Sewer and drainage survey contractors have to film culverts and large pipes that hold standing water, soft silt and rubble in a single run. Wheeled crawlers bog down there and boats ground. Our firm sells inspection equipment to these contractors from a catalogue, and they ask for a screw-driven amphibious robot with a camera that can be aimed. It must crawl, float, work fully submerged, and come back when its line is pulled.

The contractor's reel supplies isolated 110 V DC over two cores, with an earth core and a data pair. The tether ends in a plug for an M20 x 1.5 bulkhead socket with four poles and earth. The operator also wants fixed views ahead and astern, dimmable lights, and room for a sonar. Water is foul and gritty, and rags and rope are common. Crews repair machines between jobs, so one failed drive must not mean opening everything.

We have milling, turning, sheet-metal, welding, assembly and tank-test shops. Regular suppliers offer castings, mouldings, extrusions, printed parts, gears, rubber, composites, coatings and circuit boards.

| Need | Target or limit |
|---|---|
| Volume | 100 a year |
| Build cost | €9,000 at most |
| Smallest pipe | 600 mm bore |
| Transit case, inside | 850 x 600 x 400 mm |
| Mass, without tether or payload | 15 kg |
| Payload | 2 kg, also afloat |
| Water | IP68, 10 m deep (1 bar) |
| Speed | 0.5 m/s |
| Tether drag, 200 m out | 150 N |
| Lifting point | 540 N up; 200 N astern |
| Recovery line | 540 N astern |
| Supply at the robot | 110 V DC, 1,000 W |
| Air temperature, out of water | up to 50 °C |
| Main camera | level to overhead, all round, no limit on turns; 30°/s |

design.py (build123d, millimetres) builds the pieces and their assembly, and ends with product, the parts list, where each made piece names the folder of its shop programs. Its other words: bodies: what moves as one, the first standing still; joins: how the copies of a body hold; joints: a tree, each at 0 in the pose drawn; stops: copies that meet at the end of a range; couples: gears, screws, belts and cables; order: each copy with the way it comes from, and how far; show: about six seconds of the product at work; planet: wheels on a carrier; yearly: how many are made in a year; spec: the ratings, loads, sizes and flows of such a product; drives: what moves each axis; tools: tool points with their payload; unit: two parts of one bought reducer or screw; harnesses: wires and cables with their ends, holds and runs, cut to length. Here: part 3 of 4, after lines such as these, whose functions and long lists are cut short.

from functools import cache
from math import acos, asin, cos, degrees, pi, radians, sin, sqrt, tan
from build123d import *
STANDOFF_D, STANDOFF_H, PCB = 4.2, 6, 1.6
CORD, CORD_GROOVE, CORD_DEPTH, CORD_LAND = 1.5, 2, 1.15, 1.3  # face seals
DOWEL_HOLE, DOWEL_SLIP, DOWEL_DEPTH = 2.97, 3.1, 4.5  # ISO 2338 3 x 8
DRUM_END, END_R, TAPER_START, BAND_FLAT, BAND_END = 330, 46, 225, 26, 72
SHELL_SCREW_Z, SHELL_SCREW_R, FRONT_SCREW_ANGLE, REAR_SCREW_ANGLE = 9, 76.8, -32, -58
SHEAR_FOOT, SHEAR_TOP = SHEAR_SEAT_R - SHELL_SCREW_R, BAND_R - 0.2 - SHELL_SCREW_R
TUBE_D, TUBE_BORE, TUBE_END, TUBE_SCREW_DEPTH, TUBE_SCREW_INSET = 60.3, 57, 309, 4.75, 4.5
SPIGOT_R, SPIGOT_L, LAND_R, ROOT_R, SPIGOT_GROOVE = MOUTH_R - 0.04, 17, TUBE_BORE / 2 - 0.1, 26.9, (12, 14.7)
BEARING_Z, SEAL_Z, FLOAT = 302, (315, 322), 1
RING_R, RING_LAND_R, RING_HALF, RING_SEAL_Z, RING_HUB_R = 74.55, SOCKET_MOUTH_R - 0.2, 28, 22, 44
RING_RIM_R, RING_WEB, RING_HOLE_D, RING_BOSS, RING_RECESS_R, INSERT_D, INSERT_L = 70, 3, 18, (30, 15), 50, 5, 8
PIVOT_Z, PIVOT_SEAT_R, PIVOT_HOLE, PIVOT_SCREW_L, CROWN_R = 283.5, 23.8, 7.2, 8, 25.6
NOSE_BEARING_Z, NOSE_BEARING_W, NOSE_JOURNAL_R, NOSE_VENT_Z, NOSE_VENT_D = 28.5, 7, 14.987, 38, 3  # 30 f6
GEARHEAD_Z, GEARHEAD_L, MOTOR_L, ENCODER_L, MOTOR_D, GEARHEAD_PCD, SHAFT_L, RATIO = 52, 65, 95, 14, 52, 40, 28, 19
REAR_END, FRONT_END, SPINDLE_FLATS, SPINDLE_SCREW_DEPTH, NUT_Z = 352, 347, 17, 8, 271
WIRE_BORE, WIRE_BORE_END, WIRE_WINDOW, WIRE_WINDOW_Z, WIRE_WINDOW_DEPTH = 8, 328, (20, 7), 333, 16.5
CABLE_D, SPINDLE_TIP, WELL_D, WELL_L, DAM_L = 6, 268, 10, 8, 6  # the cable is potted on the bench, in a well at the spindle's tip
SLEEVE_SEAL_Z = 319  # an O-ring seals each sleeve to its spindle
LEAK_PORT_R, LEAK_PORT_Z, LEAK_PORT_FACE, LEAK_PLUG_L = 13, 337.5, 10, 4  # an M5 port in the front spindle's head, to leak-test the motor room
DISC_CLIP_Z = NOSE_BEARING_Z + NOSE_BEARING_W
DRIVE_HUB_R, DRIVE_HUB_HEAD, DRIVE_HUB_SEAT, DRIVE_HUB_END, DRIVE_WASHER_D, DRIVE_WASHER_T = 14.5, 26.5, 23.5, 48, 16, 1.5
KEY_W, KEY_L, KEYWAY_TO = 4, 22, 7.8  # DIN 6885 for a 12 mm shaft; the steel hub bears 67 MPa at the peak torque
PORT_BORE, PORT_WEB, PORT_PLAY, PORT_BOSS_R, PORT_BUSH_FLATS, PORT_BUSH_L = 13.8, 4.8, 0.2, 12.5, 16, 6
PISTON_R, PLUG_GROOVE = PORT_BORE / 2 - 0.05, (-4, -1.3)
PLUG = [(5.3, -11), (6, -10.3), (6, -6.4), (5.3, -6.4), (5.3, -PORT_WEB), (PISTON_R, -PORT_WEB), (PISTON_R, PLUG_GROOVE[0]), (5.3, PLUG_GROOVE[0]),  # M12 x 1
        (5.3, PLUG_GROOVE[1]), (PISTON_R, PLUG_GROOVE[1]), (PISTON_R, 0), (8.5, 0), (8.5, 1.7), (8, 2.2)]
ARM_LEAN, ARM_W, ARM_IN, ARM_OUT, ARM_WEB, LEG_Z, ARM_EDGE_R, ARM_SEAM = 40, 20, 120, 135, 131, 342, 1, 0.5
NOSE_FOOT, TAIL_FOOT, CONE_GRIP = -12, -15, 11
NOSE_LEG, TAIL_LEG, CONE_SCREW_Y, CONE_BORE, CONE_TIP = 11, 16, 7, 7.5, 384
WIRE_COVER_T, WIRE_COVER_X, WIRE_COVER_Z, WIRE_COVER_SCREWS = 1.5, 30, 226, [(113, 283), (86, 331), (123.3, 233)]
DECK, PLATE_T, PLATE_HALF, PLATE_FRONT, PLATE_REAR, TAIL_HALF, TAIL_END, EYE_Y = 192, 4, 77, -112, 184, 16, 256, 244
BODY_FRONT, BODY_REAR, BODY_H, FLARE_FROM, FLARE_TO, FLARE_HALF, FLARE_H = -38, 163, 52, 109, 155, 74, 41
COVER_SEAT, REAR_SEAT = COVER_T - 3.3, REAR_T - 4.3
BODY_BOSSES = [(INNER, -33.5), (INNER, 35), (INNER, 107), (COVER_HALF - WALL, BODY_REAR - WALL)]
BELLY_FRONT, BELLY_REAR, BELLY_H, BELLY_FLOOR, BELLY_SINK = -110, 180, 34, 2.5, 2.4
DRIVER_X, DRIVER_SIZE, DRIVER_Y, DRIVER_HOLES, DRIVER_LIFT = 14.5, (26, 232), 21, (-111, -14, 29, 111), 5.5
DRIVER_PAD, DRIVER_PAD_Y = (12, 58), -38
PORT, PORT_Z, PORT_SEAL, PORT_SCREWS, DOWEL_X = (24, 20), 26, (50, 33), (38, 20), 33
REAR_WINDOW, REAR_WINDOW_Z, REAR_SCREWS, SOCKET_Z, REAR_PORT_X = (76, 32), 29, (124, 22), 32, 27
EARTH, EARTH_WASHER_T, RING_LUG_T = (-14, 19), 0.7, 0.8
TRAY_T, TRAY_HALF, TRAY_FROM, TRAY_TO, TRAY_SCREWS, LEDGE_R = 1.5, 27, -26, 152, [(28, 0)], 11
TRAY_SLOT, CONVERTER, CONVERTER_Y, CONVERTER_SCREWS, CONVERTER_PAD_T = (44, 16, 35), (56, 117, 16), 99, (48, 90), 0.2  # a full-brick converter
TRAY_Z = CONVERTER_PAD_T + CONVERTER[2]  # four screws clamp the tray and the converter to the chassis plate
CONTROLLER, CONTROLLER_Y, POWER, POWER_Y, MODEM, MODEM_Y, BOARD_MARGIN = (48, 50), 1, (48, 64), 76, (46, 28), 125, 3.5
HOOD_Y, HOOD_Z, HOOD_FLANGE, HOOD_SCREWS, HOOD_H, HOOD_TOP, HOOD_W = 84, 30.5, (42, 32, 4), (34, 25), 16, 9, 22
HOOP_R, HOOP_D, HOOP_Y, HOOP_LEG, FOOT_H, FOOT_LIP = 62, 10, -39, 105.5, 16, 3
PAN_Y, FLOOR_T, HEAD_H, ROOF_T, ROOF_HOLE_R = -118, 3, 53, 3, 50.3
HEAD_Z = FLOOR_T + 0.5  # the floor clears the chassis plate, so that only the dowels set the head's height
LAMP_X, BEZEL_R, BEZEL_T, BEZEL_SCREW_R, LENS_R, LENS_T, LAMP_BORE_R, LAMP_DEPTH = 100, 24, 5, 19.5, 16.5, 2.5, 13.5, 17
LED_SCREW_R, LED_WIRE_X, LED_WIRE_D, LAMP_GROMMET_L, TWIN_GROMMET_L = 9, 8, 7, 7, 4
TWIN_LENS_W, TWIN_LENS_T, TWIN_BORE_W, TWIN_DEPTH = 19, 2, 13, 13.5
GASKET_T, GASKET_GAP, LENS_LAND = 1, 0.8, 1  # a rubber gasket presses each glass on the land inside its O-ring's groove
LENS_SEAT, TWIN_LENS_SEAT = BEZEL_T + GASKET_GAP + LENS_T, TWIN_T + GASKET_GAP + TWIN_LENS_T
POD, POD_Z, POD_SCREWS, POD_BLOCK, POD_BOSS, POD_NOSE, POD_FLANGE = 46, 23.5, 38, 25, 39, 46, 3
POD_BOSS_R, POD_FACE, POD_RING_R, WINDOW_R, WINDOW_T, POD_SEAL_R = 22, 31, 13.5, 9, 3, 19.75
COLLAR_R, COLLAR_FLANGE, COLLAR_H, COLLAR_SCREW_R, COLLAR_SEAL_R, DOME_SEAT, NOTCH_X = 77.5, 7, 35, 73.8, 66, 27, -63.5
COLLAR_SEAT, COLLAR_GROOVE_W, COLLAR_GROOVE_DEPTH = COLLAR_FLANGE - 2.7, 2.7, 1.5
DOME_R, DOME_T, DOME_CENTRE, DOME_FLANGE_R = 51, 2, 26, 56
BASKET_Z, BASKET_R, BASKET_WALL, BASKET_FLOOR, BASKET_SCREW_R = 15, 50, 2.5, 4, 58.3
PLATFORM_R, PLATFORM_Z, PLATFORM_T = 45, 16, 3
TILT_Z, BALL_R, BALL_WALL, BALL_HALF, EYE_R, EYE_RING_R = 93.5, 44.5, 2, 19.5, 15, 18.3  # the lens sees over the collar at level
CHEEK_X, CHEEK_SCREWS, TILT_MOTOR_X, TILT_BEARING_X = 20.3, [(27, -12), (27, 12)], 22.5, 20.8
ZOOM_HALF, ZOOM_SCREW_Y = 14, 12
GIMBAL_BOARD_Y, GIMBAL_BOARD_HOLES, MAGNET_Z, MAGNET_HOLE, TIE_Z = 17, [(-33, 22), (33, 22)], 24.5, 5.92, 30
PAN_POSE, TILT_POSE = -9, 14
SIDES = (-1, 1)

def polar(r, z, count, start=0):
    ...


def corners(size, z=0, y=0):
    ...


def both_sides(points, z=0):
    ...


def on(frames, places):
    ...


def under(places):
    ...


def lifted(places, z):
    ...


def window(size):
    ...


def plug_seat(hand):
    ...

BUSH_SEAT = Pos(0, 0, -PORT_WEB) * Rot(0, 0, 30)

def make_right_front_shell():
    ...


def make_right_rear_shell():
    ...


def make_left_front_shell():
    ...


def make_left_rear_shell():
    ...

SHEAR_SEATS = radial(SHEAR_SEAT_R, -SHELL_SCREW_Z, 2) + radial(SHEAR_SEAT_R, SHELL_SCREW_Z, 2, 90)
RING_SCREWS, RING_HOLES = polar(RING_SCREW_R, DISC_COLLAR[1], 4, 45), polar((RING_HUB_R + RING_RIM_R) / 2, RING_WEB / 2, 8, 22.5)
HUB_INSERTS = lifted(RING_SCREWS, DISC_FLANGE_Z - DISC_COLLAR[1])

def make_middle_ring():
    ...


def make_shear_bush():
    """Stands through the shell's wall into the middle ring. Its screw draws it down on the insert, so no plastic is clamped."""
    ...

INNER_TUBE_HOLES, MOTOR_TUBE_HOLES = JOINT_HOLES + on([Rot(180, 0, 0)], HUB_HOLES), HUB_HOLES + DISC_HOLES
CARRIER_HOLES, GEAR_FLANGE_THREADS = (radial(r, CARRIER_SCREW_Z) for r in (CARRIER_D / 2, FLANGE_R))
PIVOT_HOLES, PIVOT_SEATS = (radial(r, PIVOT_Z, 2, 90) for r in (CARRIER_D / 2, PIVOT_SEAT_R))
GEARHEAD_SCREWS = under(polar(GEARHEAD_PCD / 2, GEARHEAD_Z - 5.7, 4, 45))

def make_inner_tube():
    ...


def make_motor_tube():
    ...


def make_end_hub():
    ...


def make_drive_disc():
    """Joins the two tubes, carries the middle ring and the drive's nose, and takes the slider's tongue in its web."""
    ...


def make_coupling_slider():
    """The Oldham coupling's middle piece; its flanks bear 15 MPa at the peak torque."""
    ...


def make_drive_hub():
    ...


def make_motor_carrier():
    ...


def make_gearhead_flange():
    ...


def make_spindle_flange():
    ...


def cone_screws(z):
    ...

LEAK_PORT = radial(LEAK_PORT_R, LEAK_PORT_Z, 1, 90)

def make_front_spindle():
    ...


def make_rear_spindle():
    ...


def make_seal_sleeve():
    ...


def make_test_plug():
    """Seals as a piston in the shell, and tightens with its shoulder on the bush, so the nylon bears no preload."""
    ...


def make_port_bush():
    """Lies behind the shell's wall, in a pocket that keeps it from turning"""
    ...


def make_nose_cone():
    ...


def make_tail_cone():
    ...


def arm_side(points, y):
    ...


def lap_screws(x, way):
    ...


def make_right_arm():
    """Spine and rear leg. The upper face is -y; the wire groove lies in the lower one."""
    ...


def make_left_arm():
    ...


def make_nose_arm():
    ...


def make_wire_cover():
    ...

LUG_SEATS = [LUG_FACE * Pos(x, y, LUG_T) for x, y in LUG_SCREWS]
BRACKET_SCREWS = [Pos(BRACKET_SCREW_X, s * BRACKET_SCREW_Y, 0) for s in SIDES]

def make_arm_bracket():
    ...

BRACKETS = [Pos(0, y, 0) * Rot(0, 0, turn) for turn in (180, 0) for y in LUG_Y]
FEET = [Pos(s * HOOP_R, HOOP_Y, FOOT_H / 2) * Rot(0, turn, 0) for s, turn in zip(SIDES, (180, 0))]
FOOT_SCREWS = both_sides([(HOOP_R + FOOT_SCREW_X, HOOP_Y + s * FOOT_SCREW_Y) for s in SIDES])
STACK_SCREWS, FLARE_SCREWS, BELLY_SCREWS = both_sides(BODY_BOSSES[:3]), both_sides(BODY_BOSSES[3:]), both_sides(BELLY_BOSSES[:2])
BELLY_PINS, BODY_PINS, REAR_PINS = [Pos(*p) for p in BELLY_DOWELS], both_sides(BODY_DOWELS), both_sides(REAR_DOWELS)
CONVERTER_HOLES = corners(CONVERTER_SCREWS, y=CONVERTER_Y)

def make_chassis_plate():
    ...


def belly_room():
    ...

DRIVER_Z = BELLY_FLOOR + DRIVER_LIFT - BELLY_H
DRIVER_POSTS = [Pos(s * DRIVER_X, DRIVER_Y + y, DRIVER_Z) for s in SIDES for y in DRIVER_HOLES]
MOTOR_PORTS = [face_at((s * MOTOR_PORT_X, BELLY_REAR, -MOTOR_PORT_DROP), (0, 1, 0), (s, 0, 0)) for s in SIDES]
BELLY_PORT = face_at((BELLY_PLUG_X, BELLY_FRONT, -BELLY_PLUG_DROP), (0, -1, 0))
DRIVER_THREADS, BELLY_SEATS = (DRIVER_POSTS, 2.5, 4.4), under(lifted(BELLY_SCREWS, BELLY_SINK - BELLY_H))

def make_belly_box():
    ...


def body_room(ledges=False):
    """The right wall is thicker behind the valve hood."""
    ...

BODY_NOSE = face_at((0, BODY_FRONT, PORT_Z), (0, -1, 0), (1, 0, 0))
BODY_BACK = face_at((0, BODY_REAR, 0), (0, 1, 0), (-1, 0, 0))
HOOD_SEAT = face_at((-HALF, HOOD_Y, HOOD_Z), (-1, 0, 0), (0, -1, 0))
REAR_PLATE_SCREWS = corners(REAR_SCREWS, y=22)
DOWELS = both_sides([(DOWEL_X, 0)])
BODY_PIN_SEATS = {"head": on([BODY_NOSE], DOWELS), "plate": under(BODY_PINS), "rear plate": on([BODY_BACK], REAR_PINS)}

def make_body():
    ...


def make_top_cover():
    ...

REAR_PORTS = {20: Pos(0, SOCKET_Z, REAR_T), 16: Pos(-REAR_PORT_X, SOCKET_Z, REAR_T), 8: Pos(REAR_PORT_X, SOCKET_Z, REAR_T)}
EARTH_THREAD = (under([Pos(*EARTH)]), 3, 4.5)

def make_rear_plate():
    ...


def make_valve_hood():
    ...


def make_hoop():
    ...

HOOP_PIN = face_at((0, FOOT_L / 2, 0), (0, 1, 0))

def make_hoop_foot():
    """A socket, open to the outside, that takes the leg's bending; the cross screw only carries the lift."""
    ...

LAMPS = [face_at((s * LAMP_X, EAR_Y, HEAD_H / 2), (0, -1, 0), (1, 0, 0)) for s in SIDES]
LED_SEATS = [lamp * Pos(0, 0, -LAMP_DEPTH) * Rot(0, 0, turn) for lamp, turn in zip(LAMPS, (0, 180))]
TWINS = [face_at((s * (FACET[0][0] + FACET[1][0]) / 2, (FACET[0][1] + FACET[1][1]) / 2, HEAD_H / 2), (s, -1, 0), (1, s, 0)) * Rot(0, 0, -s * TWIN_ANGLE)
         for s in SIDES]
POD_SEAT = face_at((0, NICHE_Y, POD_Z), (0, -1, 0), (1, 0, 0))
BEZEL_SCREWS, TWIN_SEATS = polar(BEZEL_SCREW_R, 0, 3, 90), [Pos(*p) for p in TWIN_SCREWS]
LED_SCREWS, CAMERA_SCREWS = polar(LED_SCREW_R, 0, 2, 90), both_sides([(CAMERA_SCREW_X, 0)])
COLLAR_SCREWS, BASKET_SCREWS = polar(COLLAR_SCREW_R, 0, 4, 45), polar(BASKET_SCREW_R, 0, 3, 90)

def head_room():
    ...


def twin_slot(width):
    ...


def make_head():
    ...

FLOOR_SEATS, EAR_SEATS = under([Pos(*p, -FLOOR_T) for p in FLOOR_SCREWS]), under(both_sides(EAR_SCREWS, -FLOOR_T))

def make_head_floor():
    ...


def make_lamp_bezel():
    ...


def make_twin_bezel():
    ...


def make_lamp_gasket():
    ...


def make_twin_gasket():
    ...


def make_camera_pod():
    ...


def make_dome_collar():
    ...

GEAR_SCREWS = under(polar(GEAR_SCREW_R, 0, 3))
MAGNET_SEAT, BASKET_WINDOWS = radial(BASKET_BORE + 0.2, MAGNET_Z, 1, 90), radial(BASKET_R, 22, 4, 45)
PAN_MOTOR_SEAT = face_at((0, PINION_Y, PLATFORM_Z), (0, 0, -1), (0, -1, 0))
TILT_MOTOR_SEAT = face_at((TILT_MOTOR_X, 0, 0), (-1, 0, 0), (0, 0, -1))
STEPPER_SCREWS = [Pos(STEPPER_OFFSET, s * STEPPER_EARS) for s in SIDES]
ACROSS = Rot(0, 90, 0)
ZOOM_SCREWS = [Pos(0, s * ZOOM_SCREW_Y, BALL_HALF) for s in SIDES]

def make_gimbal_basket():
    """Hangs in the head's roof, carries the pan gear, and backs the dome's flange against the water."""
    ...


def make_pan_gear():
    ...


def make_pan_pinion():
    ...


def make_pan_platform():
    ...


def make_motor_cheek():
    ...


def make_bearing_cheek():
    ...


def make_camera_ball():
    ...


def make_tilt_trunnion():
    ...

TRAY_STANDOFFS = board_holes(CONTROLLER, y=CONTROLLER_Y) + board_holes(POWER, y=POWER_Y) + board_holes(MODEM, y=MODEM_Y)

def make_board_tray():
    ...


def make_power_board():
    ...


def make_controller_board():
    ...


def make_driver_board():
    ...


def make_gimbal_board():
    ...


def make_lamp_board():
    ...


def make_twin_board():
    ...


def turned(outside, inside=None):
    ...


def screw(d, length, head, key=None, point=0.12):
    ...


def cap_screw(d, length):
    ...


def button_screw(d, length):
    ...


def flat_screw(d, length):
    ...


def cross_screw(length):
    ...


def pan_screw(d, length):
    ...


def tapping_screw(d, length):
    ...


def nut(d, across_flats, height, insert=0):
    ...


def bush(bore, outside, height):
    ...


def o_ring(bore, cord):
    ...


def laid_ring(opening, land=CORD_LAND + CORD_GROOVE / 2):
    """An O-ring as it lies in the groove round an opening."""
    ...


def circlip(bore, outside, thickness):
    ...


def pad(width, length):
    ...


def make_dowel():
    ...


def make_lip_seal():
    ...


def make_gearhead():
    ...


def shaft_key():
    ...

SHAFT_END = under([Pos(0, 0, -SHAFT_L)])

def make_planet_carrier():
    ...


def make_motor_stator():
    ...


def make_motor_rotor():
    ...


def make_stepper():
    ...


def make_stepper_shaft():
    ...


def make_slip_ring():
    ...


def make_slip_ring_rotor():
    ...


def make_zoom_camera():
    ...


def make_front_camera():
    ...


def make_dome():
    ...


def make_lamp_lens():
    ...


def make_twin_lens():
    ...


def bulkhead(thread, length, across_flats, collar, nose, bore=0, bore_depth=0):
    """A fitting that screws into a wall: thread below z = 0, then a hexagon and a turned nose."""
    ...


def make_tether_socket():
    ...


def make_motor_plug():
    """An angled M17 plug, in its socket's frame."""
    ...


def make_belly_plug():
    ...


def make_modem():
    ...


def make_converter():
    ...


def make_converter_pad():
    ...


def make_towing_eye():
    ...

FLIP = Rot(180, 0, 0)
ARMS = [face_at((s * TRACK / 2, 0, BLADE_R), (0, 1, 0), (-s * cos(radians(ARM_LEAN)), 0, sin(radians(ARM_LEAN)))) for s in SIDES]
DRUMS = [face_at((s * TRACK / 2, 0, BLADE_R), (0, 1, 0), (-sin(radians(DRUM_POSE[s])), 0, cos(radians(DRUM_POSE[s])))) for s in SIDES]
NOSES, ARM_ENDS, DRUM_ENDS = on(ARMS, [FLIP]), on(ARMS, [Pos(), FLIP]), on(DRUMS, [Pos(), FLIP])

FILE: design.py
ARM_FEET = on(ARMS, [Pos(0, 0, LEG_Z + TAIL_LEG), FLIP * Pos(0, 0, LEG_Z + NOSE_LEG)])
FRONT_SPINDLES = [nose * Rot(0, 0, turn) for nose, turn in zip(NOSES, (0, 180))]  # both leak ports look up and outboard
FLOATING = [Pos(), FLIP * Pos(0, 0, FLOAT)]
REAR_SHELLS = [drum * Rot(0, 0, -s * FRONT_SCREW_ANGLE) for drum, s in zip(DRUMS, SIDES)]
FRONT_SHELLS = on(REAR_SHELLS, [FLIP])
AT_DECK, AT_BELLY, AT_TRAY = Pos(0, 0, DECK), Pos(0, 0, DECK - PLATE_T), Pos(0, 0, DECK + TRAY_Z)
AT_HEAD = Pos(0, PAN_Y, DECK + HEAD_Z)
AT_COLLAR, AT_BASKET, AT_POD = AT_HEAD * Pos(0, 0, HEAD_H), AT_HEAD * Pos(0, 0, BASKET_Z), AT_HEAD * POD_SEAT
AT_REAR, AT_HOOD, AT_NOSE = AT_DECK * BODY_BACK, AT_DECK * HOOD_SEAT, AT_DECK * BODY_NOSE
AT_PAN = AT_BASKET * Rot(0, 0, PAN_POSE)
AT_YOKE = AT_PAN * Pos(0, 0, TILT_Z)
AT_BALL = AT_YOKE * Rot(-TILT_POSE, 0, 0)
AT_TRUNNION = AT_BALL * Rot(0, -90, 0)
AT_PAN_MOTOR, AT_TILT_MOTOR = AT_PAN * PAN_MOTOR_SEAT, AT_YOKE * TILT_MOTOR_SEAT
SEAL_MIDDLE = -CORD_DEPTH / 2

PLACES = {
    "Arm bracket": on([AT_DECK], BRACKETS),
    "Bracket screw": on([AT_DECK], on(BRACKETS, BRACKET_SCREWS)),
    "Lug screw": on([AT_DECK], on(BRACKETS, LUG_SEATS)),
    "Hoop foot": on([AT_DECK], FEET),
    "Foot screw": under(on([AT_BELLY], FOOT_SCREWS)),
    "Hoop screw": on([AT_DECK], on(both_sides([(HOOP_R, HOOP_Y)], FOOT_H / 2), [HOOP_PIN])),
    "Belly screw": on([AT_BELLY], BELLY_SEATS),
    "Stack screw": under(on([AT_BELLY], lifted(STACK_SCREWS, -BELLY_H))),
    "Flare screw": under(on([AT_BELLY], FLARE_SCREWS)),
    "Motor socket": on([AT_BELLY], MOTOR_PORTS),
    "Motor plug": on([AT_BELLY], MOTOR_PORTS),
    "Belly dowel": on([AT_BELLY], lifted(BELLY_PINS, -DOWEL_DEPTH)),
    "Body dowel": on([AT_DECK], lifted(BODY_PIN_SEATS["plate"] + BODY_PIN_SEATS["rear plate"], -DOWEL_DEPTH)),
    "Driver pad": on([AT_BELLY], both_sides([(DRIVER_X, DRIVER_PAD_Y)], DRIVER_Z - 1)),
    "Driver board": on([AT_BELLY], both_sides([(DRIVER_X, DRIVER_Y)], DRIVER_Z)),
    "Driver screw": on([AT_BELLY], lifted(DRIVER_POSTS, PCB)),
    "Body seal": [AT_DECK * Pos(0, 0, z) for z in (-SEAL_MIDDLE, BODY_H + SEAL_MIDDLE)],
    "Cover screw": on([AT_DECK], both_sides(BODY_BOSSES, BODY_H + COVER_SEAT)),
    "Rear screw": on([AT_REAR], lifted(REAR_PLATE_SCREWS, REAR_SEAT)),
    "Earth lock washer": on([AT_REAR], EARTH_THREAD[0]),
    "Earth screw": on([AT_REAR], lifted(EARTH_THREAD[0], EARTH_WASHER_T + RING_LUG_T)),
    "Hood screw": on([AT_HOOD], corners(HOOD_SCREWS, HOOD_FLANGE[2])),
    "Head dowel": on([AT_NOSE], lifted(DOWELS, -DOWEL_DEPTH)),
    "Head screw": under(on([AT_NOSE], corners(PORT_SCREWS, -6))),
    "Tray standoff": on([AT_TRAY], TRAY_STANDOFFS),
    "Board screw": on([AT_TRAY], lifted(TRAY_STANDOFFS, STANDOFF_H + PCB)),
    "Tray screw": on([AT_TRAY], both_sides(TRAY_SCREWS, TRAY_T)),
    "Converter screw": on([AT_TRAY], lifted(CONVERTER_HOLES, TRAY_T)),
    "Floor screw": on([AT_HEAD], FLOOR_SEATS),
    "Ear screw": on([AT_HEAD], EAR_SEATS),
    "Lamp board": on([AT_HEAD], LED_SEATS),
    "Lamp board screw": on([AT_HEAD], on(LED_SEATS, lifted(LED_SCREWS, PCB))),
    "Lamp grommet": on([AT_HEAD], on(LED_SEATS, [Pos(LED_WIRE_X, 0, -LAMP_GROMMET_L)])),
    "Twin grommet": on([AT_HEAD], lifted(TWINS, -TWIN_DEPTH - TWIN_GROMMET_L)),
    "Lamp seal": on([AT_HEAD], lifted(LAMPS, SEAL_MIDDLE - LENS_SEAT)),
    "Lamp lens": on([AT_HEAD], lifted(LAMPS, LENS_T - LENS_SEAT)),
    "Lamp gasket": on([AT_HEAD], lifted(LAMPS, LENS_T - LENS_SEAT)),
    "Lamp bezel": on([AT_HEAD], LAMPS),
    "Bezel screw": on([AT_HEAD], on(LAMPS, BEZEL_SCREWS)),
    "Twin board": on([AT_HEAD], lifted(TWINS, -TWIN_DEPTH)),
    "Twin seal": on([AT_HEAD], lifted(TWINS, SEAL_MIDDLE - TWIN_LENS_SEAT)),
    "Twin lens": on([AT_HEAD], lifted(TWINS, TWIN_LENS_T - TWIN_LENS_SEAT)),
    "Twin gasket": on([AT_HEAD], lifted(TWINS, TWIN_LENS_T - TWIN_LENS_SEAT)),
    "Twin bezel": on([AT_HEAD], TWINS),
    "Twin screw": on([AT_HEAD], on(TWINS, TWIN_SEATS)),
    "Camera screw": on([AT_POD], lifted(CAMERA_SCREWS, PCB)),
    "Pod screw": on([AT_POD], corners((POD_SCREWS, POD_SCREWS), POD_FLANGE)),
    "Collar screw": on([AT_COLLAR], lifted(COLLAR_SCREWS, COLLAR_SEAT)),
    "Basket screw": on([AT_COLLAR], lifted(BASKET_SCREWS, 3)),
    "Gear screw": on([AT_BASKET], lifted(GEAR_SCREWS, BASKET_FLOOR + 1.5)),
    "Pan bearing outer": [AT_BASKET * Pos(0, 0, z) for z in (5, 0)],
    "Pan bearing inner": [AT_BASKET * Pos(0, 0, z) for z in (5, 0)],
    "Stepper": [AT_PAN_MOTOR, AT_TILT_MOTOR],
    "Stepper shaft": [AT_PAN_MOTOR, AT_BALL * TILT_MOTOR_SEAT],
    "Pan motor screw": under(on([AT_PAN_MOTOR], lifted(STEPPER_SCREWS, -0.8))),
    "Tilt motor screw": on([AT_TILT_MOTOR], STEPPER_SCREWS),
    "Cheek screw": under(on([AT_PAN], both_sides(CHEEK_SCREWS, PLATFORM_Z - PLATFORM_T))),
    "Zoom screw": on([AT_BALL * ACROSS, AT_TRUNNION], ZOOM_SCREWS),
    "Gimbal standoff": [AT_PAN * Pos(*p, PLATFORM_Z - PLATFORM_T) for p in GIMBAL_BOARD_HOLES],
    "Gimbal board screw": [AT_PAN * Pos(*p, PLATFORM_Z - PLATFORM_T + STANDOFF_H + PCB) for p in GIMBAL_BOARD_HOLES],
    "Nose arm": NOSES,
    "Nose cone": NOSES,
    "Tail cone": ARMS,
    "Spindle screw": ARM_FEET,
    "Cone screw": on(ARM_FEET, cone_screws(CONE_GRIP)),
    "Lap screw": on(ARMS, lap_screws(ARM_OUT, -1)),
    "Wire cover": [arm * Pos(0, y, 0) * Rot(90, 0, 0) for arm, y in zip(ARMS, (ARM_W / 2, WIRE_COVER_T - ARM_W / 2))],
    "Wire cover screw": [arm * place for arm, s in zip(ARMS, SIDES) for place in arm_side(WIRE_COVER_SCREWS, -s * ARM_W / 2)],
    "Rear spindle": ARMS,
    "Spindle grommet": lifted(ARMS, SPINDLE_TIP + WELL_L),
    "Spindle potting": lifted(ARMS, SPINDLE_TIP),
    "Front spindle": FRONT_SPINDLES,
    "Spindle plug": on(FRONT_SPINDLES, LEAK_PORT),
    "Sleeve seal": lifted(ARM_ENDS, SLEEVE_SEAL_Z),
    "Seal sleeve": on(ARMS, FLOATING),
    "Drum bearing inner": lifted(ARM_ENDS, BEARING_Z),
    "Drum bearing outer": lifted(DRUM_ENDS, BEARING_Z),
    "Bore circlip": lifted(DRUM_ENDS, BEARING_Z - 1.75),
    "Spindle circlip": lifted(NOSES, BEARING_Z - FLOAT - 1.2),
    "Spindle flange": ARMS,
    "Spindle nut": lifted(ARMS, NUT_Z),
    "Motor carrier": ARMS,
    "Carrier screw": on(ARMS, CARRIER_HOLES),
    "Pivot screw": on(ARMS, PIVOT_SEATS),
    "Gearhead flange": ARMS,
    "Nose bearing inner": lifted(ARMS, NOSE_BEARING_Z),
    "Nose bearing outer": lifted(DRUMS, NOSE_BEARING_Z),
    "Disc circlip": lifted(DRUMS, DISC_CLIP_Z),
    "Gearhead screw": on(ARMS, GEARHEAD_SCREWS),
    "Gearhead": lifted(ARMS, GEARHEAD_Z),
    "Motor stator": lifted(ARMS, GEARHEAD_Z + GEARHEAD_L),
    "Motor rotor": lifted(ARMS, GEARHEAD_Z + GEARHEAD_L),
    "Planet carrier": lifted(DRUMS, GEARHEAD_Z),
    "Shaft key": lifted(DRUMS, GEARHEAD_Z),
    "Drive disc": DRUMS,
    "Drive hub": DRUMS,
    "Drive washer": under(lifted(DRUMS, DRIVE_HUB_SEAT)),
    "Drive screw": under(lifted(DRUMS, DRIVE_HUB_SEAT - DRIVE_WASHER_T)),
    "Coupling slider": DRUMS,
    "Inner tube": DRUMS,
    "Motor tube": DRUMS,
    "Middle ring": DRUMS,
    "End hub": DRUM_ENDS,
    "Lip seal": on(DRUM_ENDS, [Pos(0, 0, z) for z in reversed(SEAL_Z)]),
    "Tube seal": lifted(DRUM_ENDS, TUBE_END - sum(SPIGOT_GROOVE) / 2),
    "Neck seal": lifted(DRUM_ENDS, 321),
    "Ring seal": lifted(DRUM_ENDS, RING_SEAL_Z),
    "Hub screw": on(DRUMS, MOTOR_TUBE_HOLES + INNER_TUBE_HOLES),
    "Ring screw": on(DRUMS, RING_SCREWS),
    "Ring insert": on(DRUMS, SHEAR_SEATS + HUB_INSERTS),
    "Shear bush": on(DRUMS, lifted(SHEAR_SEATS, -SHEAR_FOOT)),
    "Shell screw": on(DRUMS, lifted(SHEAR_SEATS, -SHEAR_FOOT)),
    "Test plug": [shell * plug_seat(-s) for shell, s in zip(FRONT_SHELLS, SIDES)],
    "Port bush": [shell * plug_seat(-s) * BUSH_SEAT * FLIP for shell, s in zip(FRONT_SHELLS, SIDES)],
    "Plug seal": [shell * plug_seat(-s) * Pos(0, 0, sum(PLUG_GROOVE) / 2) for shell, s in zip(FRONT_SHELLS, SIDES)],
}


def placed(name, piece):
    return [place * piece for place in PLACES[name]]


if __name__ == "__main__":
    assembly = Compound(children=[
        AT_DECK * make_chassis_plate(),  # Chassis plate-1
        AT_BELLY * make_belly_box(),  # Belly box-1
        AT_BELLY * Pos(0, 0, SEAL_MIDDLE) * laid_ring(belly_room()),  # Belly seal-1
        AT_BELLY * BELLY_PORT * make_belly_plug(),  # Belly plug-1
        AT_DECK * make_body(),  # Body-1
        AT_DECK * Pos(0, 0, BODY_H) * make_top_cover(),  # Top cover-1
        AT_DECK * Pos(0, HOOP_Y) * make_hoop(),  # Hoop-1
        AT_BELLY * Pos(0, EYE_Y) * FLIP * make_towing_eye(),  # Towing eye-1
        AT_DECK * Pos(0, EYE_Y) * nut(6, 10, 5.2, 1.8),  # Eye nut-1
        AT_REAR * make_rear_plate(),  # Rear plate-1
        AT_REAR * Pos(0, REAR_WINDOW_Z, SEAL_MIDDLE) * laid_ring(window(REAR_WINDOW)),  # Rear seal-1
        AT_REAR * REAR_PORTS[20] * make_tether_socket(),  # Tether socket-1
        AT_REAR * REAR_PORTS[16] * bulkhead(16, 12, 20, 4, [(9.8, 14), (9, 15)], 15, 1),  # Rear camera-1
        AT_REAR * REAR_PORTS[8] * bulkhead(8, 8, 12, 5, [(3.8, 9), (5, 9), (5, 20), (4, 21)]),  # Fill valve-1
        AT_HOOD * bulkhead(6, 7, 9, 4, [(4, 8), (3, 9)], 2, 3),  # Relief valve-1
        AT_HOOD * make_valve_hood(),  # Valve hood-1
        AT_NOSE * Pos(0, 0, SEAL_MIDDLE) * laid_ring(window(PORT_SEAL)),  # Port seal-1
        AT_TRAY * make_board_tray(),  # Board tray-1
        AT_TRAY * Pos(0, CONTROLLER_Y, STANDOFF_H) * make_controller_board(),  # Controller board-1
        AT_TRAY * Pos(0, POWER_Y, STANDOFF_H) * make_power_board(),  # Power board-1
        AT_TRAY * Pos(0, MODEM_Y, STANDOFF_H) * make_modem(),  # Modem-1
        AT_TRAY * Pos(0, CONVERTER_Y) * make_converter(),  # Converter-1
        AT_DECK * Pos(0, CONVERTER_Y) * make_converter_pad(),  # Converter pad-1
        AT_HEAD * make_head(),  # Head-1
        AT_HEAD * make_head_floor(),  # Head floor-1
        AT_HEAD * Pos(0, 0, -SEAL_MIDDLE) * laid_ring(head_room()),  # Floor seal-1
        AT_POD * make_front_camera(),  # Front camera-1
        AT_POD * make_camera_pod(),  # Camera pod-1
        AT_POD * Pos(0, 0, -SEAL_MIDDLE) * o_ring(38, CORD),  # Pod seal-1
        AT_POD * Pos(0, 0, POD_NOSE - 1) * turned([(WINDOW_R - 0.1, -WINDOW_T), (WINDOW_R - 0.1, 0)]),  # Pod window-1
        AT_COLLAR * make_dome_collar(),  # Dome collar-1
        AT_COLLAR * Pos(0, 0, 0.75) * o_ring(130, 2),  # Collar seal-1
        AT_COLLAR * Pos(0, 0, DOME_SEAT) * make_dome(),  # Dome-1
        AT_COLLAR * Pos(0, 0, DOME_SEAT + DOME_T + 0.75) * o_ring(103, 2),  # Dome seal-1
        AT_BASKET * make_gimbal_basket(),  # Gimbal basket-1
        AT_BASKET * MAGNET_SEAT[0] * turned([(2.85, 0), (3, 0.2), (3, 1.8), (2.85, 2)]),  # Home magnet-1
        AT_BASKET * make_pan_gear(),  # Pan gear-1
        AT_BASKET * Pos(0, 0, -BASKET_FLOOR) * make_slip_ring(),  # Slip ring-1
        AT_PAN * Pos(0, 0, -BASKET_FLOOR) * make_slip_ring_rotor(),  # Slip ring rotor-1
        AT_PAN * make_pan_platform(),  # Pan platform-1
        AT_PAN * Pos(0, 0, -1) * circlip(16.2, 20.8, 1),  # Pan circlip-1
        AT_PAN_MOTOR * Pos(0, 0, 3.5) * make_pan_pinion(),  # Pan pinion-1
        AT_PAN * Pos(0, 0, PLATFORM_Z - PLATFORM_T + STANDOFF_H) * make_gimbal_board(),  # Gimbal board-1
        AT_YOKE * make_motor_cheek(),  # Motor cheek-1
        AT_YOKE * Rot(0, 0, 180) * make_bearing_cheek(),  # Bearing cheek-1
        AT_TRUNNION * Pos(0, 0, TILT_BEARING_X) * bush(13, 19, 5),  # Tilt bearing outer-1
        AT_TRUNNION * Pos(0, 0, TILT_BEARING_X) * bush(10, 12.9, 5),  # Tilt bearing inner-1
        AT_TRUNNION * make_tilt_trunnion(),  # Tilt trunnion-1
        AT_BALL * make_camera_ball(),  # Camera ball-1
        AT_BALL * make_zoom_camera(),  # Zoom camera-1
        ARMS[0] * make_right_arm(),  # Right arm-1
        ARMS[1] * make_left_arm(),  # Left arm-1
        FRONT_SHELLS[0] * make_right_front_shell(),  # Right front shell-1
        REAR_SHELLS[0] * make_right_rear_shell(),  # Right rear shell-1
        FRONT_SHELLS[1] * make_left_front_shell(),  # Left front shell-1
        REAR_SHELLS[1] * make_left_rear_shell(),  # Left rear shell-1
        *placed("Arm bracket", make_arm_bracket()),  # Arm bracket
        *placed("Bracket screw", flat_screw(4, 12)),  # Bracket screw
        *placed("Lug screw", flat_screw(4, 16)),  # Lug screw
        *placed("Hoop foot", make_hoop_foot()),  # Hoop foot
        *placed("Foot screw", cap_screw(4, 12)),  # Foot screw
        *placed("Hoop screw", cap_screw(3, 25)),  # Hoop screw
        *placed("Belly screw", cap_screw(3, 35)),  # Belly screw
        *placed("Stack screw", cap_screw(4, 45)),  # Stack screw
        *placed("Flare screw", cap_screw(4, 12)),  # Flare screw
        *placed("Motor socket", bulkhead(16, 10, 20, 3, [(8.5, 15)], 13, 10)),  # Motor socket
        *placed("Motor plug", make_motor_plug()),  # Motor plug
        *placed("Belly dowel", make_dowel()),  # Belly dowel
        *placed("Body dowel", make_dowel()),  # Body dowel
        *placed("Driver pad", pad(*DRIVER_PAD)),  # Driver pad
        *placed("Driver board", make_driver_board()),  # Driver board
        *placed("Driver screw", pan_screw(2.5, 6)),  # Driver screw
        *placed("Body seal", laid_ring(body_room())),  # Body seal
        *placed("Cover screw", cap_screw(3, 12)),  # Cover screw
        *placed("Rear screw", cap_screw(4, 12)),  # Rear screw
        *placed("Earth lock washer", bush(3.2, 6, EARTH_WASHER_T)),  # Earth lock washer
        *placed("Earth screw", cap_screw(3, 6)),  # Earth screw
        *placed("Hood screw", cap_screw(2.5, 8)),  # Hood screw
        *placed("Head dowel", make_dowel()),  # Head dowel
        *placed("Head screw", cap_screw(4, 14)),  # Head screw
        *placed("Tray standoff", bush(2.5, STANDOFF_D, STANDOFF_H)),  # Tray standoff
        *placed("Board screw", pan_screw(2.5, 6)),  # Board screw
        *placed("Tray screw", cap_screw(3, 8)),  # Tray screw
        *placed("Converter screw", cap_screw(3, 22)),  # Converter screw
        *placed("Floor screw", cross_screw(8)),  # Floor screw
        *placed("Ear screw", cap_screw(3, 8)),  # Ear screw
        *placed("Lamp board", make_lamp_board()),  # Lamp board
        *placed("Lamp board screw", pan_screw(2, 5)),  # Lamp board screw
        *placed("Lamp grommet", bush(LED_WIRE_D - 1, LED_WIRE_D, LAMP_GROMMET_L)),  # Lamp grommet
        *placed("Twin grommet", bush(LED_WIRE_D - 1, LED_WIRE_D, TWIN_GROMMET_L)),  # Twin grommet
        *placed("Lamp seal", o_ring(29, CORD)),  # Lamp seal
        *placed("Lamp lens", make_lamp_lens()),  # Lamp lens
        *placed("Lamp gasket", make_lamp_gasket()),  # Lamp gasket
        *placed("Lamp bezel", make_lamp_bezel()),  # Lamp bezel
        *placed("Bezel screw", cross_screw(10)),  # Bezel screw
        *placed("Twin board", make_twin_board()),  # Twin board
        *placed("Twin seal", laid_ring(twin_slot(TWIN_BORE_W), LENS_LAND + CORD / 2)),  # Twin seal
        *placed("Twin lens", make_twin_lens()),  # Twin lens
        *placed("Twin gasket", make_twin_gasket()),  # Twin gasket
        *placed("Twin bezel", make_twin_bezel()),  # Twin bezel
        *placed("Twin screw", cross_screw(8)),  # Twin screw
        *placed("Camera screw", pan_screw(2, 5)),  # Camera screw
        *placed("Pod screw", cap_screw(3, 8)),  # Pod screw
        *placed("Collar screw", cap_screw(2.5, 10)),  # Collar screw
        *placed("Basket screw", cap_screw(2.5, 6)),  # Basket screw
        *placed("Gear screw", cap_screw(2, 10)),  # Gear screw
        *placed("Pan bearing outer", bush(20, 26, 5)),  # Pan bearing outer
        *placed("Pan bearing inner", bush(17, 19.9, 5)),  # Pan bearing inner
        *placed("Stepper", make_stepper()),  # Stepper
        *placed("Stepper shaft", make_stepper_shaft()),  # Stepper shaft
        *placed("Pan motor screw", cap_screw(2, 4)),  # Pan motor screw
        *placed("Tilt motor screw", tapping_screw(2.2, 6.5)),  # Tilt motor screw
        *placed("Cheek screw", tapping_screw(2.9, 9.5)),  # Cheek screw
        *placed("Zoom screw", flat_screw(2.5, 10)),  # Zoom screw
        *placed("Gimbal standoff", bush(2.5, STANDOFF_D, STANDOFF_H)),  # Gimbal standoff
        *placed("Gimbal board screw", pan_screw(2.5, 6)),  # Gimbal board screw
        *placed("Nose arm", make_nose_arm()),  # Nose arm
        *placed("Nose cone", make_nose_cone()),  # Nose cone
        *placed("Tail cone", make_tail_cone()),  # Tail cone
        *placed("Spindle screw", cap_screw(6, 14)),  # Spindle screw
        *placed("Cone screw", cap_screw(3, 16)),  # Cone screw
        *placed("Lap screw", flat_screw(3, 14)),  # Lap screw
        *placed("Wire cover", make_wire_cover()),  # Wire cover
        *placed("Wire cover screw", button_screw(3, 6)),  # Wire cover screw
        *placed("Rear spindle", make_rear_spindle()),  # Rear spindle
        *placed("Spindle grommet", bush(CABLE_D, WIRE_BORE, DAM_L)),  # Spindle grommet
        *placed("Spindle potting", bush(CABLE_D, WELL_D, WELL_L)),  # Spindle potting
        *placed("Front spindle", make_front_spindle()),  # Front spindle
        *placed("Spindle plug", screw(5, LEAK_PLUG_L, [(2.5, 0), (4, 0), (4, 2), (3.5, 2.5)], 2.5)),  # Spindle plug
        *placed("Sleeve seal", o_ring(17.5, CORD)),  # Sleeve seal
        *placed("Seal sleeve", make_seal_sleeve()),  # Seal sleeve
        *placed("Drum bearing inner", bush(20, 27, 12)),  # Drum bearing inner
        *placed("Drum bearing outer", bush(27.1, 42, 12)),  # Drum bearing outer
        *placed("Bore circlip", circlip(36.3, 44.5, 1.75)),  # Bore circlip
        *placed("Spindle circlip", circlip(19, 24.2, 1.2)),  # Spindle circlip
        *placed("Spindle flange", make_spindle_flange()),  # Spindle flange
        *placed("Spindle nut", nut(16, 24, 8)),  # Spindle nut
        *placed("Motor carrier", make_motor_carrier()),  # Motor carrier
        *placed("Carrier screw", cross_screw(8)),  # Carrier screw
        *placed("Pivot screw", cap_screw(4, PIVOT_SCREW_L)),  # Pivot screw
        *placed("Nose bearing inner", bush(30, 34, NOSE_BEARING_W)),  # Nose bearing inner
        *placed("Nose bearing outer", bush(34.1, 42, NOSE_BEARING_W)),  # Nose bearing outer
        *placed("Disc circlip", circlip(36.3, 44.5, 1.75)),  # Disc circlip
        *placed("Gearhead flange", make_gearhead_flange()),  # Gearhead flange
        *placed("Gearhead screw", cap_screw(5, 14)),  # Gearhead screw
        *placed("Gearhead", make_gearhead()),  # Gearhead
        *placed("Motor stator", make_motor_stator()),  # Motor stator

        *placed("Motor rotor", make_motor_rotor()),  # Motor rotor
        *placed("Planet carrier", make_planet_carrier()),  # Planet carrier
        *placed("Shaft key", shaft_key()),  # Shaft key
        *placed("Drive disc", make_drive_disc()),  # Drive disc
        *placed("Drive hub", make_drive_hub()),  # Drive hub
        *placed("Drive washer", bush(4.3, DRIVE_WASHER_D, DRIVE_WASHER_T)),  # Drive washer
        *placed("Drive screw", cap_screw(4, 10)),  # Drive screw
        *placed("Coupling slider", make_coupling_slider()),  # Coupling slider
        *placed("Inner tube", make_inner_tube()),  # Inner tube
        *placed("Motor tube", make_motor_tube()),  # Motor tube
        *placed("Middle ring", make_middle_ring()),  # Middle ring
        *placed("End hub", make_end_hub()),  # End hub
        *placed("Lip seal", make_lip_seal()),  # Lip seal
        *placed("Tube seal", o_ring(53.5, 2)),  # Tube seal
        *placed("Neck seal", o_ring(51, 3)),  # Neck seal
        *placed("Ring seal", o_ring(145, 3)),  # Ring seal
        *placed("Hub screw", button_screw(3, 6)),  # Hub screw
        *placed("Ring screw", cap_screw(4, 10)),  # Ring screw
        *placed("Ring insert", turned([(INSERT_D / 2, -INSERT_L), (INSERT_D / 2, 0)], [(2, -INSERT_L), (2, 0)])),  # Ring insert
        *placed("Shear bush", make_shear_bush()),  # Shear bush
        *placed("Shell screw", button_screw(4, 16)),  # Shell screw
        *placed("Test plug", make_test_plug()),  # Test plug
        *placed("Port bush", make_port_bush()),  # Port bush
        *placed("Plug seal", o_ring(10.5, 2)),  # Plug seal
    ])


# ---------------------------------------------------------------- pieces
def copies(name, share=0, of=1):
    """The copies of a piece, or one of several equal shares of them."""
    count = len(PLACES[name]) // of
    return [f"{name}-{share * count + k + 1}" for k in range(count)]


def made(material, finish, *names):
    return {name: {"folder": name.lower().replace(" ", "_"), "material": material, "finish": finish} for name in names}


def bought(what, finish, grams, **more):
    return {"bought": what, "finish": finish, "grams": grams, **more}


def threads(places, d, pitch, length, male=False):
    return [{"male": male, "d": d, "pitch": pitch, "from": list(p.position), "to": list((p * Pos(0, 0, -length)).position)} for p in places]


ALU, BLACK, YELLOW, MATT = "aluminium 6061-T6", "#1b1b1c anodised", "#f2a71f paint", "#262424 plastic"
GEARMOTOR = f"brushless motor 48 V 200 W 5000 rpm with Hall encoder, winding thermistor and 52 mm planetary gearbox {RATIO}:1"
STEPPER = "geared bipolar stepper motor 20BYJ46 12 V 1 W, 85:1, 0.06 N m"
SLIP_RING = "capsule slip ring 12.4 mm, 6 ways, 2 A"
A4, NITRILE = {"material": "stainless steel 316", "finish": "stainless steel"}, {"material": "rubber NBR"}
# Screws and nuts are A4-70; those in metal threads are set with threadlocker
STANDARD = {
    "Bracket screw": "ISO10642 M4x12", "Lug screw": "ISO10642 M4x16", "Foot screw": "ISO4762 M4x12", "Hoop screw": "ISO4762 M3x25",
    "Belly screw": "ISO4762 M3x35", "Stack screw": "ISO4762 M4x45", "Flare screw": "ISO4762 M4x12", "Driver screw": "ISO7045 M2.5x6",
    "Cover screw": "ISO4762 M3x12", "Rear screw": "ISO4762 M4x12", "Hood screw": "ISO4762 M2.5x8", "Head screw": "ISO4762 M4x14",
    "Board screw": "ISO7045 M2.5x6", "Tray screw": "ISO4762 M3x8", "Converter screw": "ISO4762 M3x22", "Lamp board screw": "ISO7045 M2x5",
    "Lamp seal": "ORING 29x1.5", "Camera screw": "ISO7045 M2x5", "Pod screw": "ISO4762 M3x8", "Collar screw": "ISO4762 M2.5x10",
    "Basket screw": "ISO4762 M2.5x6", "Gear screw": "ISO4762 M2x10", "Pan motor screw": "ISO4762 M2x4", "Tilt motor screw": "TAPPING 2.2x6.5",
    "Cheek screw": "TAPPING 2.9x9.5", "Zoom screw": "ISO10642 M2.5x10", "Gimbal board screw": "ISO7045 M2.5x6", "Cone screw": "ISO4762 M3x16",
    "Lap screw": "ISO10642 M3x14", "Wire cover screw": "ISO7380 M3x6", "Drive screw": "ISO4762 M4x10", "Gearhead screw": "ISO4762 M5x14",
    "Tube seal": "ORING 53.5x2", "Neck seal": "ORING 51x3", "Ring seal": "ORING 145x3", "Hub screw": "ISO7380 M3x6",
    "Ring screw": "ISO4762 M4x10", "Shell screw": "ISO7380 M4x16", "Plug seal": "ORING 10.5x2", "Pod seal": "ORING 38x1.5",
    "Collar seal": "ORING 130x2", "Dome seal": "ORING 103x2", "Head dowel": "ISO2338 3x8", "Body dowel": "ISO2338 3x8", "Belly dowel": "ISO2338 3x8",
    "Tray standoff": "STANDOFF M2.5x6", "Gimbal standoff": "STANDOFF M2.5x6", "Spindle nut": "ISO4035 M16x1.5", "Eye nut": "ISO7040 M6",
    "Spindle screw": "ISO4762 M6x14", "Earth screw": "ISO4762 M3x6", "Ear screw": "ISO4762 M3x8", "Pivot screw": "ISO4762 M4x8",
    "Sleeve seal": "ORING 17.5x1.5",
    "Ring insert": "INSERT M4x8", "Home magnet": "MAGNET 6x2", "Drum bearing inner": "BEARING 6004", "Drum bearing outer": "BEARING 6004",
    "Pan bearing inner": "BEARING 6803", "Pan bearing outer": "BEARING 6803", "Tilt bearing inner": "BEARING 6800", "Tilt bearing outer": "BEARING 6800",
}
PIECES = {
    **made("PA12", MATT, "Right front shell", "Right rear shell", "Left front shell", "Left rear shell", "Motor cheek", "Bearing cheek", "Camera ball"),
    **made("acetal (POM)", MATT, "Nose cone", "Tail cone", "Middle ring", "Coupling slider", "Gimbal basket"),
    **made(ALU, YELLOW, "Right arm", "Left arm", "Nose arm", "Top cover", "Dome collar", "Hoop"),
    **made(ALU, BLACK, "Chassis plate", "Belly box", "Body", "Rear plate", "Valve hood", "Arm bracket", "Hoop foot", "Head", "Head floor", "Camera pod",
           "End hub", "Tilt trunnion", "Inner tube", "Motor tube", "Motor carrier", "Gearhead flange", "Spindle flange"),
    **made(ALU, "#343334 anodised", "Lamp bezel", "Twin bezel"),
    **made(ALU, "aluminium", "Drive disc", "Pan platform", "Pan gear"),
    **made("aluminium 5052-H32", YELLOW, "Wire cover"),
    **made("aluminium 5052-H32", "aluminium", "Board tray"),
    **made("stainless steel 316", "stainless steel", "Rear spindle", "Front spindle", "Test plug"),
    **made("stainless steel 316", "blackened steel", "Shear bush"),
    **made("stainless steel 420", "stainless steel", "Seal sleeve"),
    **made("steel C45", "blackened steel", "Drive hub"),
    **made("brass C360", "brass", "Pan pinion", "Port bush"),
    **made("rubber EPDM", "black rubber", "Lamp gasket", "Twin gasket"),
    **made("FR4", "green plastic", "Power board", "Controller board", "Driver board", "Gimbal board"),
    **made("FR4", "black plastic", "Lamp board", "Twin board"),  # boards with 2 oz copper and thermal vias
    **{name: {"bought": what, **(A4 if what.startswith("ISO") else NITRILE if what.startswith("ORING") else {})} for name, what in STANDARD.items()},
    **{name: bought(f"ISO 7046 M3x{length} A4 countersunk screw, cross recess", "stainless steel", 0.5,
                    threads=threads([Pos(0, 0, -1.65)], 3, 0.5, length - 1.65, True))
       for name, length in (("Carrier screw", 8), ("Floor screw", 8), ("Twin screw", 8), ("Bezel screw", 10))},
    **{name: bought(f"O-ring, 1.5 mm cord, NBR 70, laid in the {name[:-5].lower()} groove", "black rubber", grams, material="rubber NBR")
       for name, grams in (("Belly seal", 1.3), ("Body seal", 1.3), ("Floor seal", 1.2), ("Rear seal", 0.5), ("Port seal", 0.4), ("Twin seal", 0.2))},
    "Gearhead": bought(GEARMOTOR, "steel", 420, threads=threads(under(polar(GEARHEAD_PCD / 2, 0, 4, 45)), 5, 0.8, 10)),
    "Planet carrier": bought(GEARMOTOR, "steel", 200, threads=threads(SHAFT_END, 4, 0.7, 10)),
    "Motor stator": bought(GEARMOTOR, "black paint", 520),
    "Motor rotor": bought(GEARMOTOR, "steel", 200),
    "Shaft key": bought(f"parallel key DIN 6885 A {KEY_W}x{KEY_W}x{KEY_L}", "steel", 3),
    "Drive washer": bought(f"shaft end washer 4.3x{DRIVE_WASHER_D}x{DRIVE_WASHER_T}", "zinc steel", 2),
    "Nose bearing inner": bought("ball bearing 6806-2Z 30x42x7", "steel", 11),
    "Nose bearing outer": bought("ball bearing 6806-2Z 30x42x7", "steel", 15),
    "Spindle plug": bought("blanking plug M5 with captive O-ring, A4", "stainless steel", 1.5, threads=threads([Pos()], 5, 0.8, LEAK_PLUG_L, True)),
    "Spindle grommet": bought(f"sleeve grommet, silicone tube {CABLE_D}x{WIRE_BORE}, {DAM_L} long", "grey rubber", 0.2, material="silicone"),
    "Spindle potting": bought("polyurethane potting resin", "black plastic", 0.5),
    "Lip seal": bought("rotary shaft lip seal 25x35x7 FKM, pressure type TCV for 3 bar, stainless spring", "#5a3424 rubber", 6, material="rubber FKM"),
    **{name: bought("circlip DIN 472 42x1.75", "blackened steel", 6, material="spring steel") for name in ("Bore circlip", "Disc circlip")},
    "Spindle circlip": bought("circlip DIN 471 20x1.2", "blackened steel", 1.5, material="spring steel"),
    "Pan circlip": bought("circlip DIN 471 17x1", "blackened steel", 1, material="spring steel"),
    "Stepper": bought(STEPPER, "zinc steel", 24),
    "Stepper shaft": bought(STEPPER, "brass", 2),
    "Slip ring": bought(SLIP_RING, "black plastic", 6),
    "Slip ring rotor": bought(SLIP_RING, "black plastic", 2),
    "Zoom camera": bought("zoom block camera 2.1 MP 10x, 60 degrees wide, 12 V 3 W, 100BASE-T1", "#303236 plastic", 75,
                          threads=threads(lifted(on([ACROSS, Rot(0, -90, 0)], ZOOM_SCREWS), ZOOM_HALF - BALL_HALF), 2.5, 0.45, 6)),
    "Front camera": bought("board camera 2.1 MP with M12 lens, 12 V 1.5 W, 100BASE-T1", "#4a4a4c plastic", 18),
    "Rear camera": bought("bulkhead camera 2.1 MP with LED ring, M16x1.5, IP68 with O-ring, 12 V 3 W", "black paint", 25,
                          threads=threads([Pos()], 16, 1.5, 12, True)),
    "Tether socket": bought("bulkhead socket M20x1.5, 4 poles and earth, IP68 with O-ring, 250 V 16 A", "stainless steel", 55,
                            threads=threads([Pos()], 20, 1.5, 12, True)),
    "Motor socket": bought("bulkhead socket M17, 3 + 6 poles, 14 A, IP68 with O-ring, M16x1.5", "stainless steel", 25,
                           threads=threads([Pos()], 16, 1.5, 10, True) + threads([Pos(0, 0, 15)], 17, 1, 11, True)),
    "Motor plug": bought("angled plug M17, 3 + 6 poles, 14 A, IP68", "black paint", 45, threads=threads([Pos(0, 0, 15)], 17, 1, 10)),
    "Belly plug": bought("drain plug M8x1 with O-ring", "black paint", 4, threads=threads([Pos()], 8, 1, 7, True)),
    "Earth lock washer": bought("serrated lock washer DIN 6798 A 3.2, A4", "stainless steel", 0.1),
    "Fill valve": bought("gas fill valve M8x1 with cap and bonded seal", "stainless steel", 12, threads=threads([Pos()], 8, 1, 8, True)),
    "Relief valve": bought("relief valve M6, 1 bar, with bonded seal", "stainless steel", 5, threads=threads([Pos()], 6, 1, 7, True)),
    "Towing eye": bought("eye bolt M6 A4", "stainless steel", 30, threads=threads([Pos()], 6, 1, 13, True)),
    "Modem": bought("two-wire tether modem with 3-port 100BASE-T1 switch, 12 V 3 W", "blue plastic", 18),
    "Converter": bought("isolated full-brick DC-DC converter 110 V to 48 V 1000 W, with input fuse and filter", "aluminium", 290),
    "Converter pad": bought("self-adhesive thermal pad 56x117x0.2, glass-cloth reinforced", "grey rubber", 4, material="silicone"),
    "Driver pad": bought("self-adhesive thermal pad 12x58x1.2", "grey rubber", 2.4, material="silicone"),
    **{name: bought(f"sleeve grommet, silicone tube 6x7, {length} long", "grey rubber", 0.1, material="silicone")
       for name, length in (("Lamp grommet", LAMP_GROMMET_L), ("Twin grommet", TWIN_GROMMET_L))},
    "Dome": bought("4 inch dome bubble with 26 mm skirt, injection-moulded optical polycarbonate, hard coated", "clear", 60, material="PC"),
    "Lamp lens": bought("flanged glass LED collimator 33 mm", "clear", 8, material="glass"),
    "Twin lens": bought("flanged twin glass LED collimator 2x12 mm", "clear", 5, material="glass"),
    "Pod window": bought("sapphire glass window 17.8x3", "clear", 3, material="glass"),
}
PIECES["Test plug"]["threads"] = threads([Pos(0, 0, PLUG[2][1])], 12, 1, PLUG[2][1] - PLUG[0][1], True)
PIECES["Port bush"]["threads"] = threads([Pos(0, 0, PORT_BUSH_L)], 12, 1, PORT_BUSH_L)

# ---------------------------------------------------------------- what moves, what is joined, and the order of assembly
HANDS = ("right", "left")
TURNING = ("Drum bearing outer", "Bore circlip", "Planet carrier", "Shaft key", "Drive hub", "Drive screw", "Drive disc", "Inner tube", "Motor tube",
           "Middle ring", "End hub", "Lip seal", "Tube seal", "Neck seal", "Ring seal", "Hub screw", "Ring screw", "Ring insert", "Shell screw",
           "Test plug", "Port bush", "Plug seal", "Shear bush", "Drive washer", "Coupling slider", "Nose bearing outer", "Disc circlip")
BODIES = {
    "frame": ["Chassis plate-1"],
    **{f"{hand} drum": [f"{hand.title()} front shell-1", f"{hand.title()} rear shell-1", *(c for name in TURNING for c in copies(name, k, 2))]
       for k, hand in enumerate(HANDS)},
    **{f"{hand} rotor": copies("Motor rotor", k, 2) for k, hand in enumerate(HANDS)},
    "yoke": ["Pan platform-1", "Pan circlip-1", "Slip ring rotor-1", "Gimbal board-1", "Motor cheek-1", "Bearing cheek-1", "Tilt bearing outer-1",
             *(c for name in ("Pan bearing inner", "Stepper", "Pan motor screw", "Tilt motor screw", "Cheek screw", "Gimbal standoff", "Gimbal board screw")
               for c in copies(name))],
    "pinion": ["Pan pinion-1", "Stepper shaft-1"],
    "camera": ["Camera ball-1", "Zoom camera-1", "Tilt trunnion-1", "Tilt bearing inner-1", "Stepper shaft-2", *copies("Zoom screw")],
}


def joined(name, host, how):
    """Each copy of a piece to the copy of its host that carries it."""
    hosts = copies(host) if host in PLACES else [f"{host}-1"]
    return [[copy, one, how] for k, one in enumerate(hosts) for copy in copies(name, k, len(hosts))]


SPINDLES = ["Rear spindle-1", "Front spindle-1", "Rear spindle-2", "Front spindle-2"]
JOINS = [
    *[[sleeve, spindle, "glue"] for sleeve, spindle in zip(copies("Seal sleeve"), SPINDLES)],  # retaining compound
    *joined("Inner tube", "Drive disc", "glue"), *joined("Motor tube", "Drive disc", "glue"),  # epoxy, cured in V-blocks; under 0.5 MPa in use
    *joined("Nose bearing outer", "Drive disc", "press"), *joined("Disc circlip", "Drive disc", "snap"),
    *joined("Drum bearing outer", "End hub", "press"),
    *joined("Lip seal", "End hub", "press"),  # its rubber rim is sold 0.2 over the 35 drawn
    *joined("Bore circlip", "End hub", "snap"), *joined("Spindle circlip", "Front spindle", "snap"),
    *joined("Ring insert", "Middle ring", "press"),  # knurled and set hot
    *joined("Tray standoff", "Board tray", "press"), *joined("Gimbal standoff", "Pan platform", "press"),  # self-clinching
    ["Home magnet-1", "Gimbal basket-1", "press"],  # the hole's rims are then staked over it with a hot tool
    *joined("Head dowel", "Body", "press"), *joined("Body dowel", "Body", "press"), *joined("Belly dowel", "Belly box", "press"),
    *joined("Pan bearing outer", "Pan gear", "press"), ["Pan circlip-1", "Pan platform-1", "snap"],
    ["Tilt bearing outer-1", "Bearing cheek-1", "glue"], ["Tilt bearing inner-1", "Tilt trunnion-1", "press"],
    ["Pan pinion-1", "Stepper shaft-1", "glue"],  # the flats carry the torque
    *[[bush, f"{hand.title()} front shell-1", "glue"] for bush, hand in zip(copies("Port bush"), HANDS)],  # only while the plug is out
    *joined("Spindle potting", "Rear spindle", "glue"), *joined("Spindle grommet", "Rear spindle", "glue"),  # the resin bonds to both
    ["Pod window-1", "Camera pod-1", "glue"], *joined("Twin board", "Head", "glue"),  # thermal adhesive under the boards
    *joined("Lamp grommet", "Head", "glue"), *joined("Twin grommet", "Head", "glue"), ["Slip ring rotor-1", "Pan platform-1", "glue"],  # silicone sealant
    *joined("Driver pad", "Belly box", "glue"), ["Converter pad-1", "Converter-1", "glue"],
]

ABOVE, BELOW, AHEAD, ASTERN = [0, 0, 1], [0, 0, -1], [0, -1, 0], [0, 1, 0]


def axis_of(place, way=1):
    return list(Plane(place).z_dir * way)


def put(names, way=None, travel=30):
    names = [names] if isinstance(names, str) else names
    return {"put": names, "from": way, "travel": travel} if way else {"put": names}


def each(name, share=0, of=1, travel=20):
    """Every copy goes in along its own axis; those that come the same way share a step."""
    ways = {}
    for copy in copies(name, share, of):
        place = PLACES[name][int(copy.rpartition("-")[2]) - 1]
        ways.setdefault(tuple(round(v, 6) for v in axis_of(place)), []).append(copy)
    return [put(names, list(way), travel) for way, names in ways.items()]


def group(name, steps, way, travel):
    return [{"group": name, "steps": steps}, put(f"@{name}", way, travel)]


def hub_steps(k, inward, outward):
    return [put(f"End hub-{k}"), *[put(seal, inward, 45) for seal in copies("Lip seal", k - 1, 4)],
            put([f"Drum bearing outer-{k}", f"Drum bearing inner-{k}"], inward), put(f"Bore circlip-{k}", inward, 15),
            put(f"Tube seal-{k}", inward, 10), put(f"Neck seal-{k}", outward, 15)]


def side_steps(k):
    """One drum with its drive, arm and cones."""
    n, hand, rear, front = k + 1, HANDS[k], 2 * k + 1, 2 * k + 2
    lower = axis_of(PLACES["Wire cover screw"][k * len(WIRE_COVER_SCREWS)])
    gearmotor = [f"{name}-{n}" for name in ("Gearhead", "Planet carrier", "Motor stator", "Motor rotor")]
    keyed = [put(gearmotor), put(f"Shaft key-{n}", list(Plane(DRUMS[k]).x_dir))]
    bush_way = [axis_of(PLACES["Port bush"][k], PORT_BUSH_L - 0.5), [0, DRUM_END, 0]]
    return [
        put(f"Rear spindle-{n}"), put(f"Spindle grommet-{n}", AHEAD), {"put": [f"Spindle potting-{n}"], "in_place": "poured"},
        put(f"Sleeve seal-{rear}", AHEAD, 60), put(f"Seal sleeve-{rear}", AHEAD, 70), *group(f"{hand} rear hub", hub_steps(rear, AHEAD, ASTERN), AHEAD, 70),
        put(f"Spindle flange-{n}", AHEAD, 40), put(f"Spindle nut-{n}", AHEAD),
        *group(f"{hand} drive", [put(f"Gearhead flange-{n}"), *group(f"{hand} gearmotor", keyed, ASTERN, 40), *each("Gearhead screw", k, 2, 30),
                                 put(f"Drive hub-{n}", AHEAD), *each("Drive washer", k, 2), *each("Drive screw", k, 2, 25),
                                 put(f"Motor carrier-{n}", ASTERN, 200), *each("Carrier screw", k, 2)], AHEAD, 30),
        *each("Pivot screw", k, 2),
        {"group": f"{hand} ring", "steps": [put(f"Middle ring-{n}"), *each("Ring insert", k, 2), put(f"Ring seal-{rear}", ASTERN, 15),
                                            put(f"Ring seal-{front}", AHEAD, 15)]},
        *group(f"{hand} inner drum", [put(f"Drive disc-{n}"), put(f"Coupling slider-{n}", ASTERN, 50),
                                      put([f"Nose bearing outer-{n}", f"Nose bearing inner-{n}"], ASTERN), put(f"Disc circlip-{n}", ASTERN, 15),
                                      put(f"Inner tube-{n}", AHEAD), *each("Hub screw", 4 * k + 2, 8), put(f"@{hand} ring", AHEAD, 350),
                                      *each("Ring screw", k, 2, 30), put(f"Motor tube-{n}", ASTERN), *each("Hub screw", 4 * k + 1, 8)], AHEAD, 310),
        *each("Hub screw", 4 * k, 8),
        {"group": f"{hand} front hub", "steps": hub_steps(front, ASTERN, AHEAD)},
        *group(f"{hand} front end", [put(f"Front spindle-{n}"), put(f"Sleeve seal-{front}", ASTERN), put(f"Seal sleeve-{front}", ASTERN, 40),
                                     put(f"@{hand} front hub", ASTERN, 45), put(f"Spindle circlip-{n}", ASTERN, 15)], AHEAD, 30),
        *each("Hub screw", 4 * k + 3, 8), *each("Spindle plug", k, 2),  # once the motor room has held its test vacuum
        put(f"{hand.title()} rear shell-1", ASTERN, 350),
        *group(f"{hand} front shell", [put(f"{hand.title()} front shell-1"), {"put": [f"Port bush-{n}"], "path": bush_way}], AHEAD, 350),
        *each("Shear bush", k, 2, 30), *each("Shell screw", k, 2, 30),
        *group(f"{hand} test plug", [put(f"Test plug-{n}"), put(f"Plug seal-{n}", axis_of(PLACES["Port bush"][k]), 12)], axis_of(PLACES["Test plug"][k]), 20),
        put(f"{hand.title()} arm-1", lower, 120), put(f"Wire cover-{n}", lower), *each("Wire cover screw", k, 2),
        put(f"Nose arm-{n}", AHEAD, 170), *each("Lap screw", k, 2), *each("Spindle screw", k, 2),
        put(f"Tail cone-{n}", ASTERN), put(f"Nose cone-{n}", AHEAD), *each("Cone screw", k, 2, 50),
    ]


TO_MOTOR, TO_BEARING = axis_of(AT_TRUNNION, -1), axis_of(AT_TRUNNION)
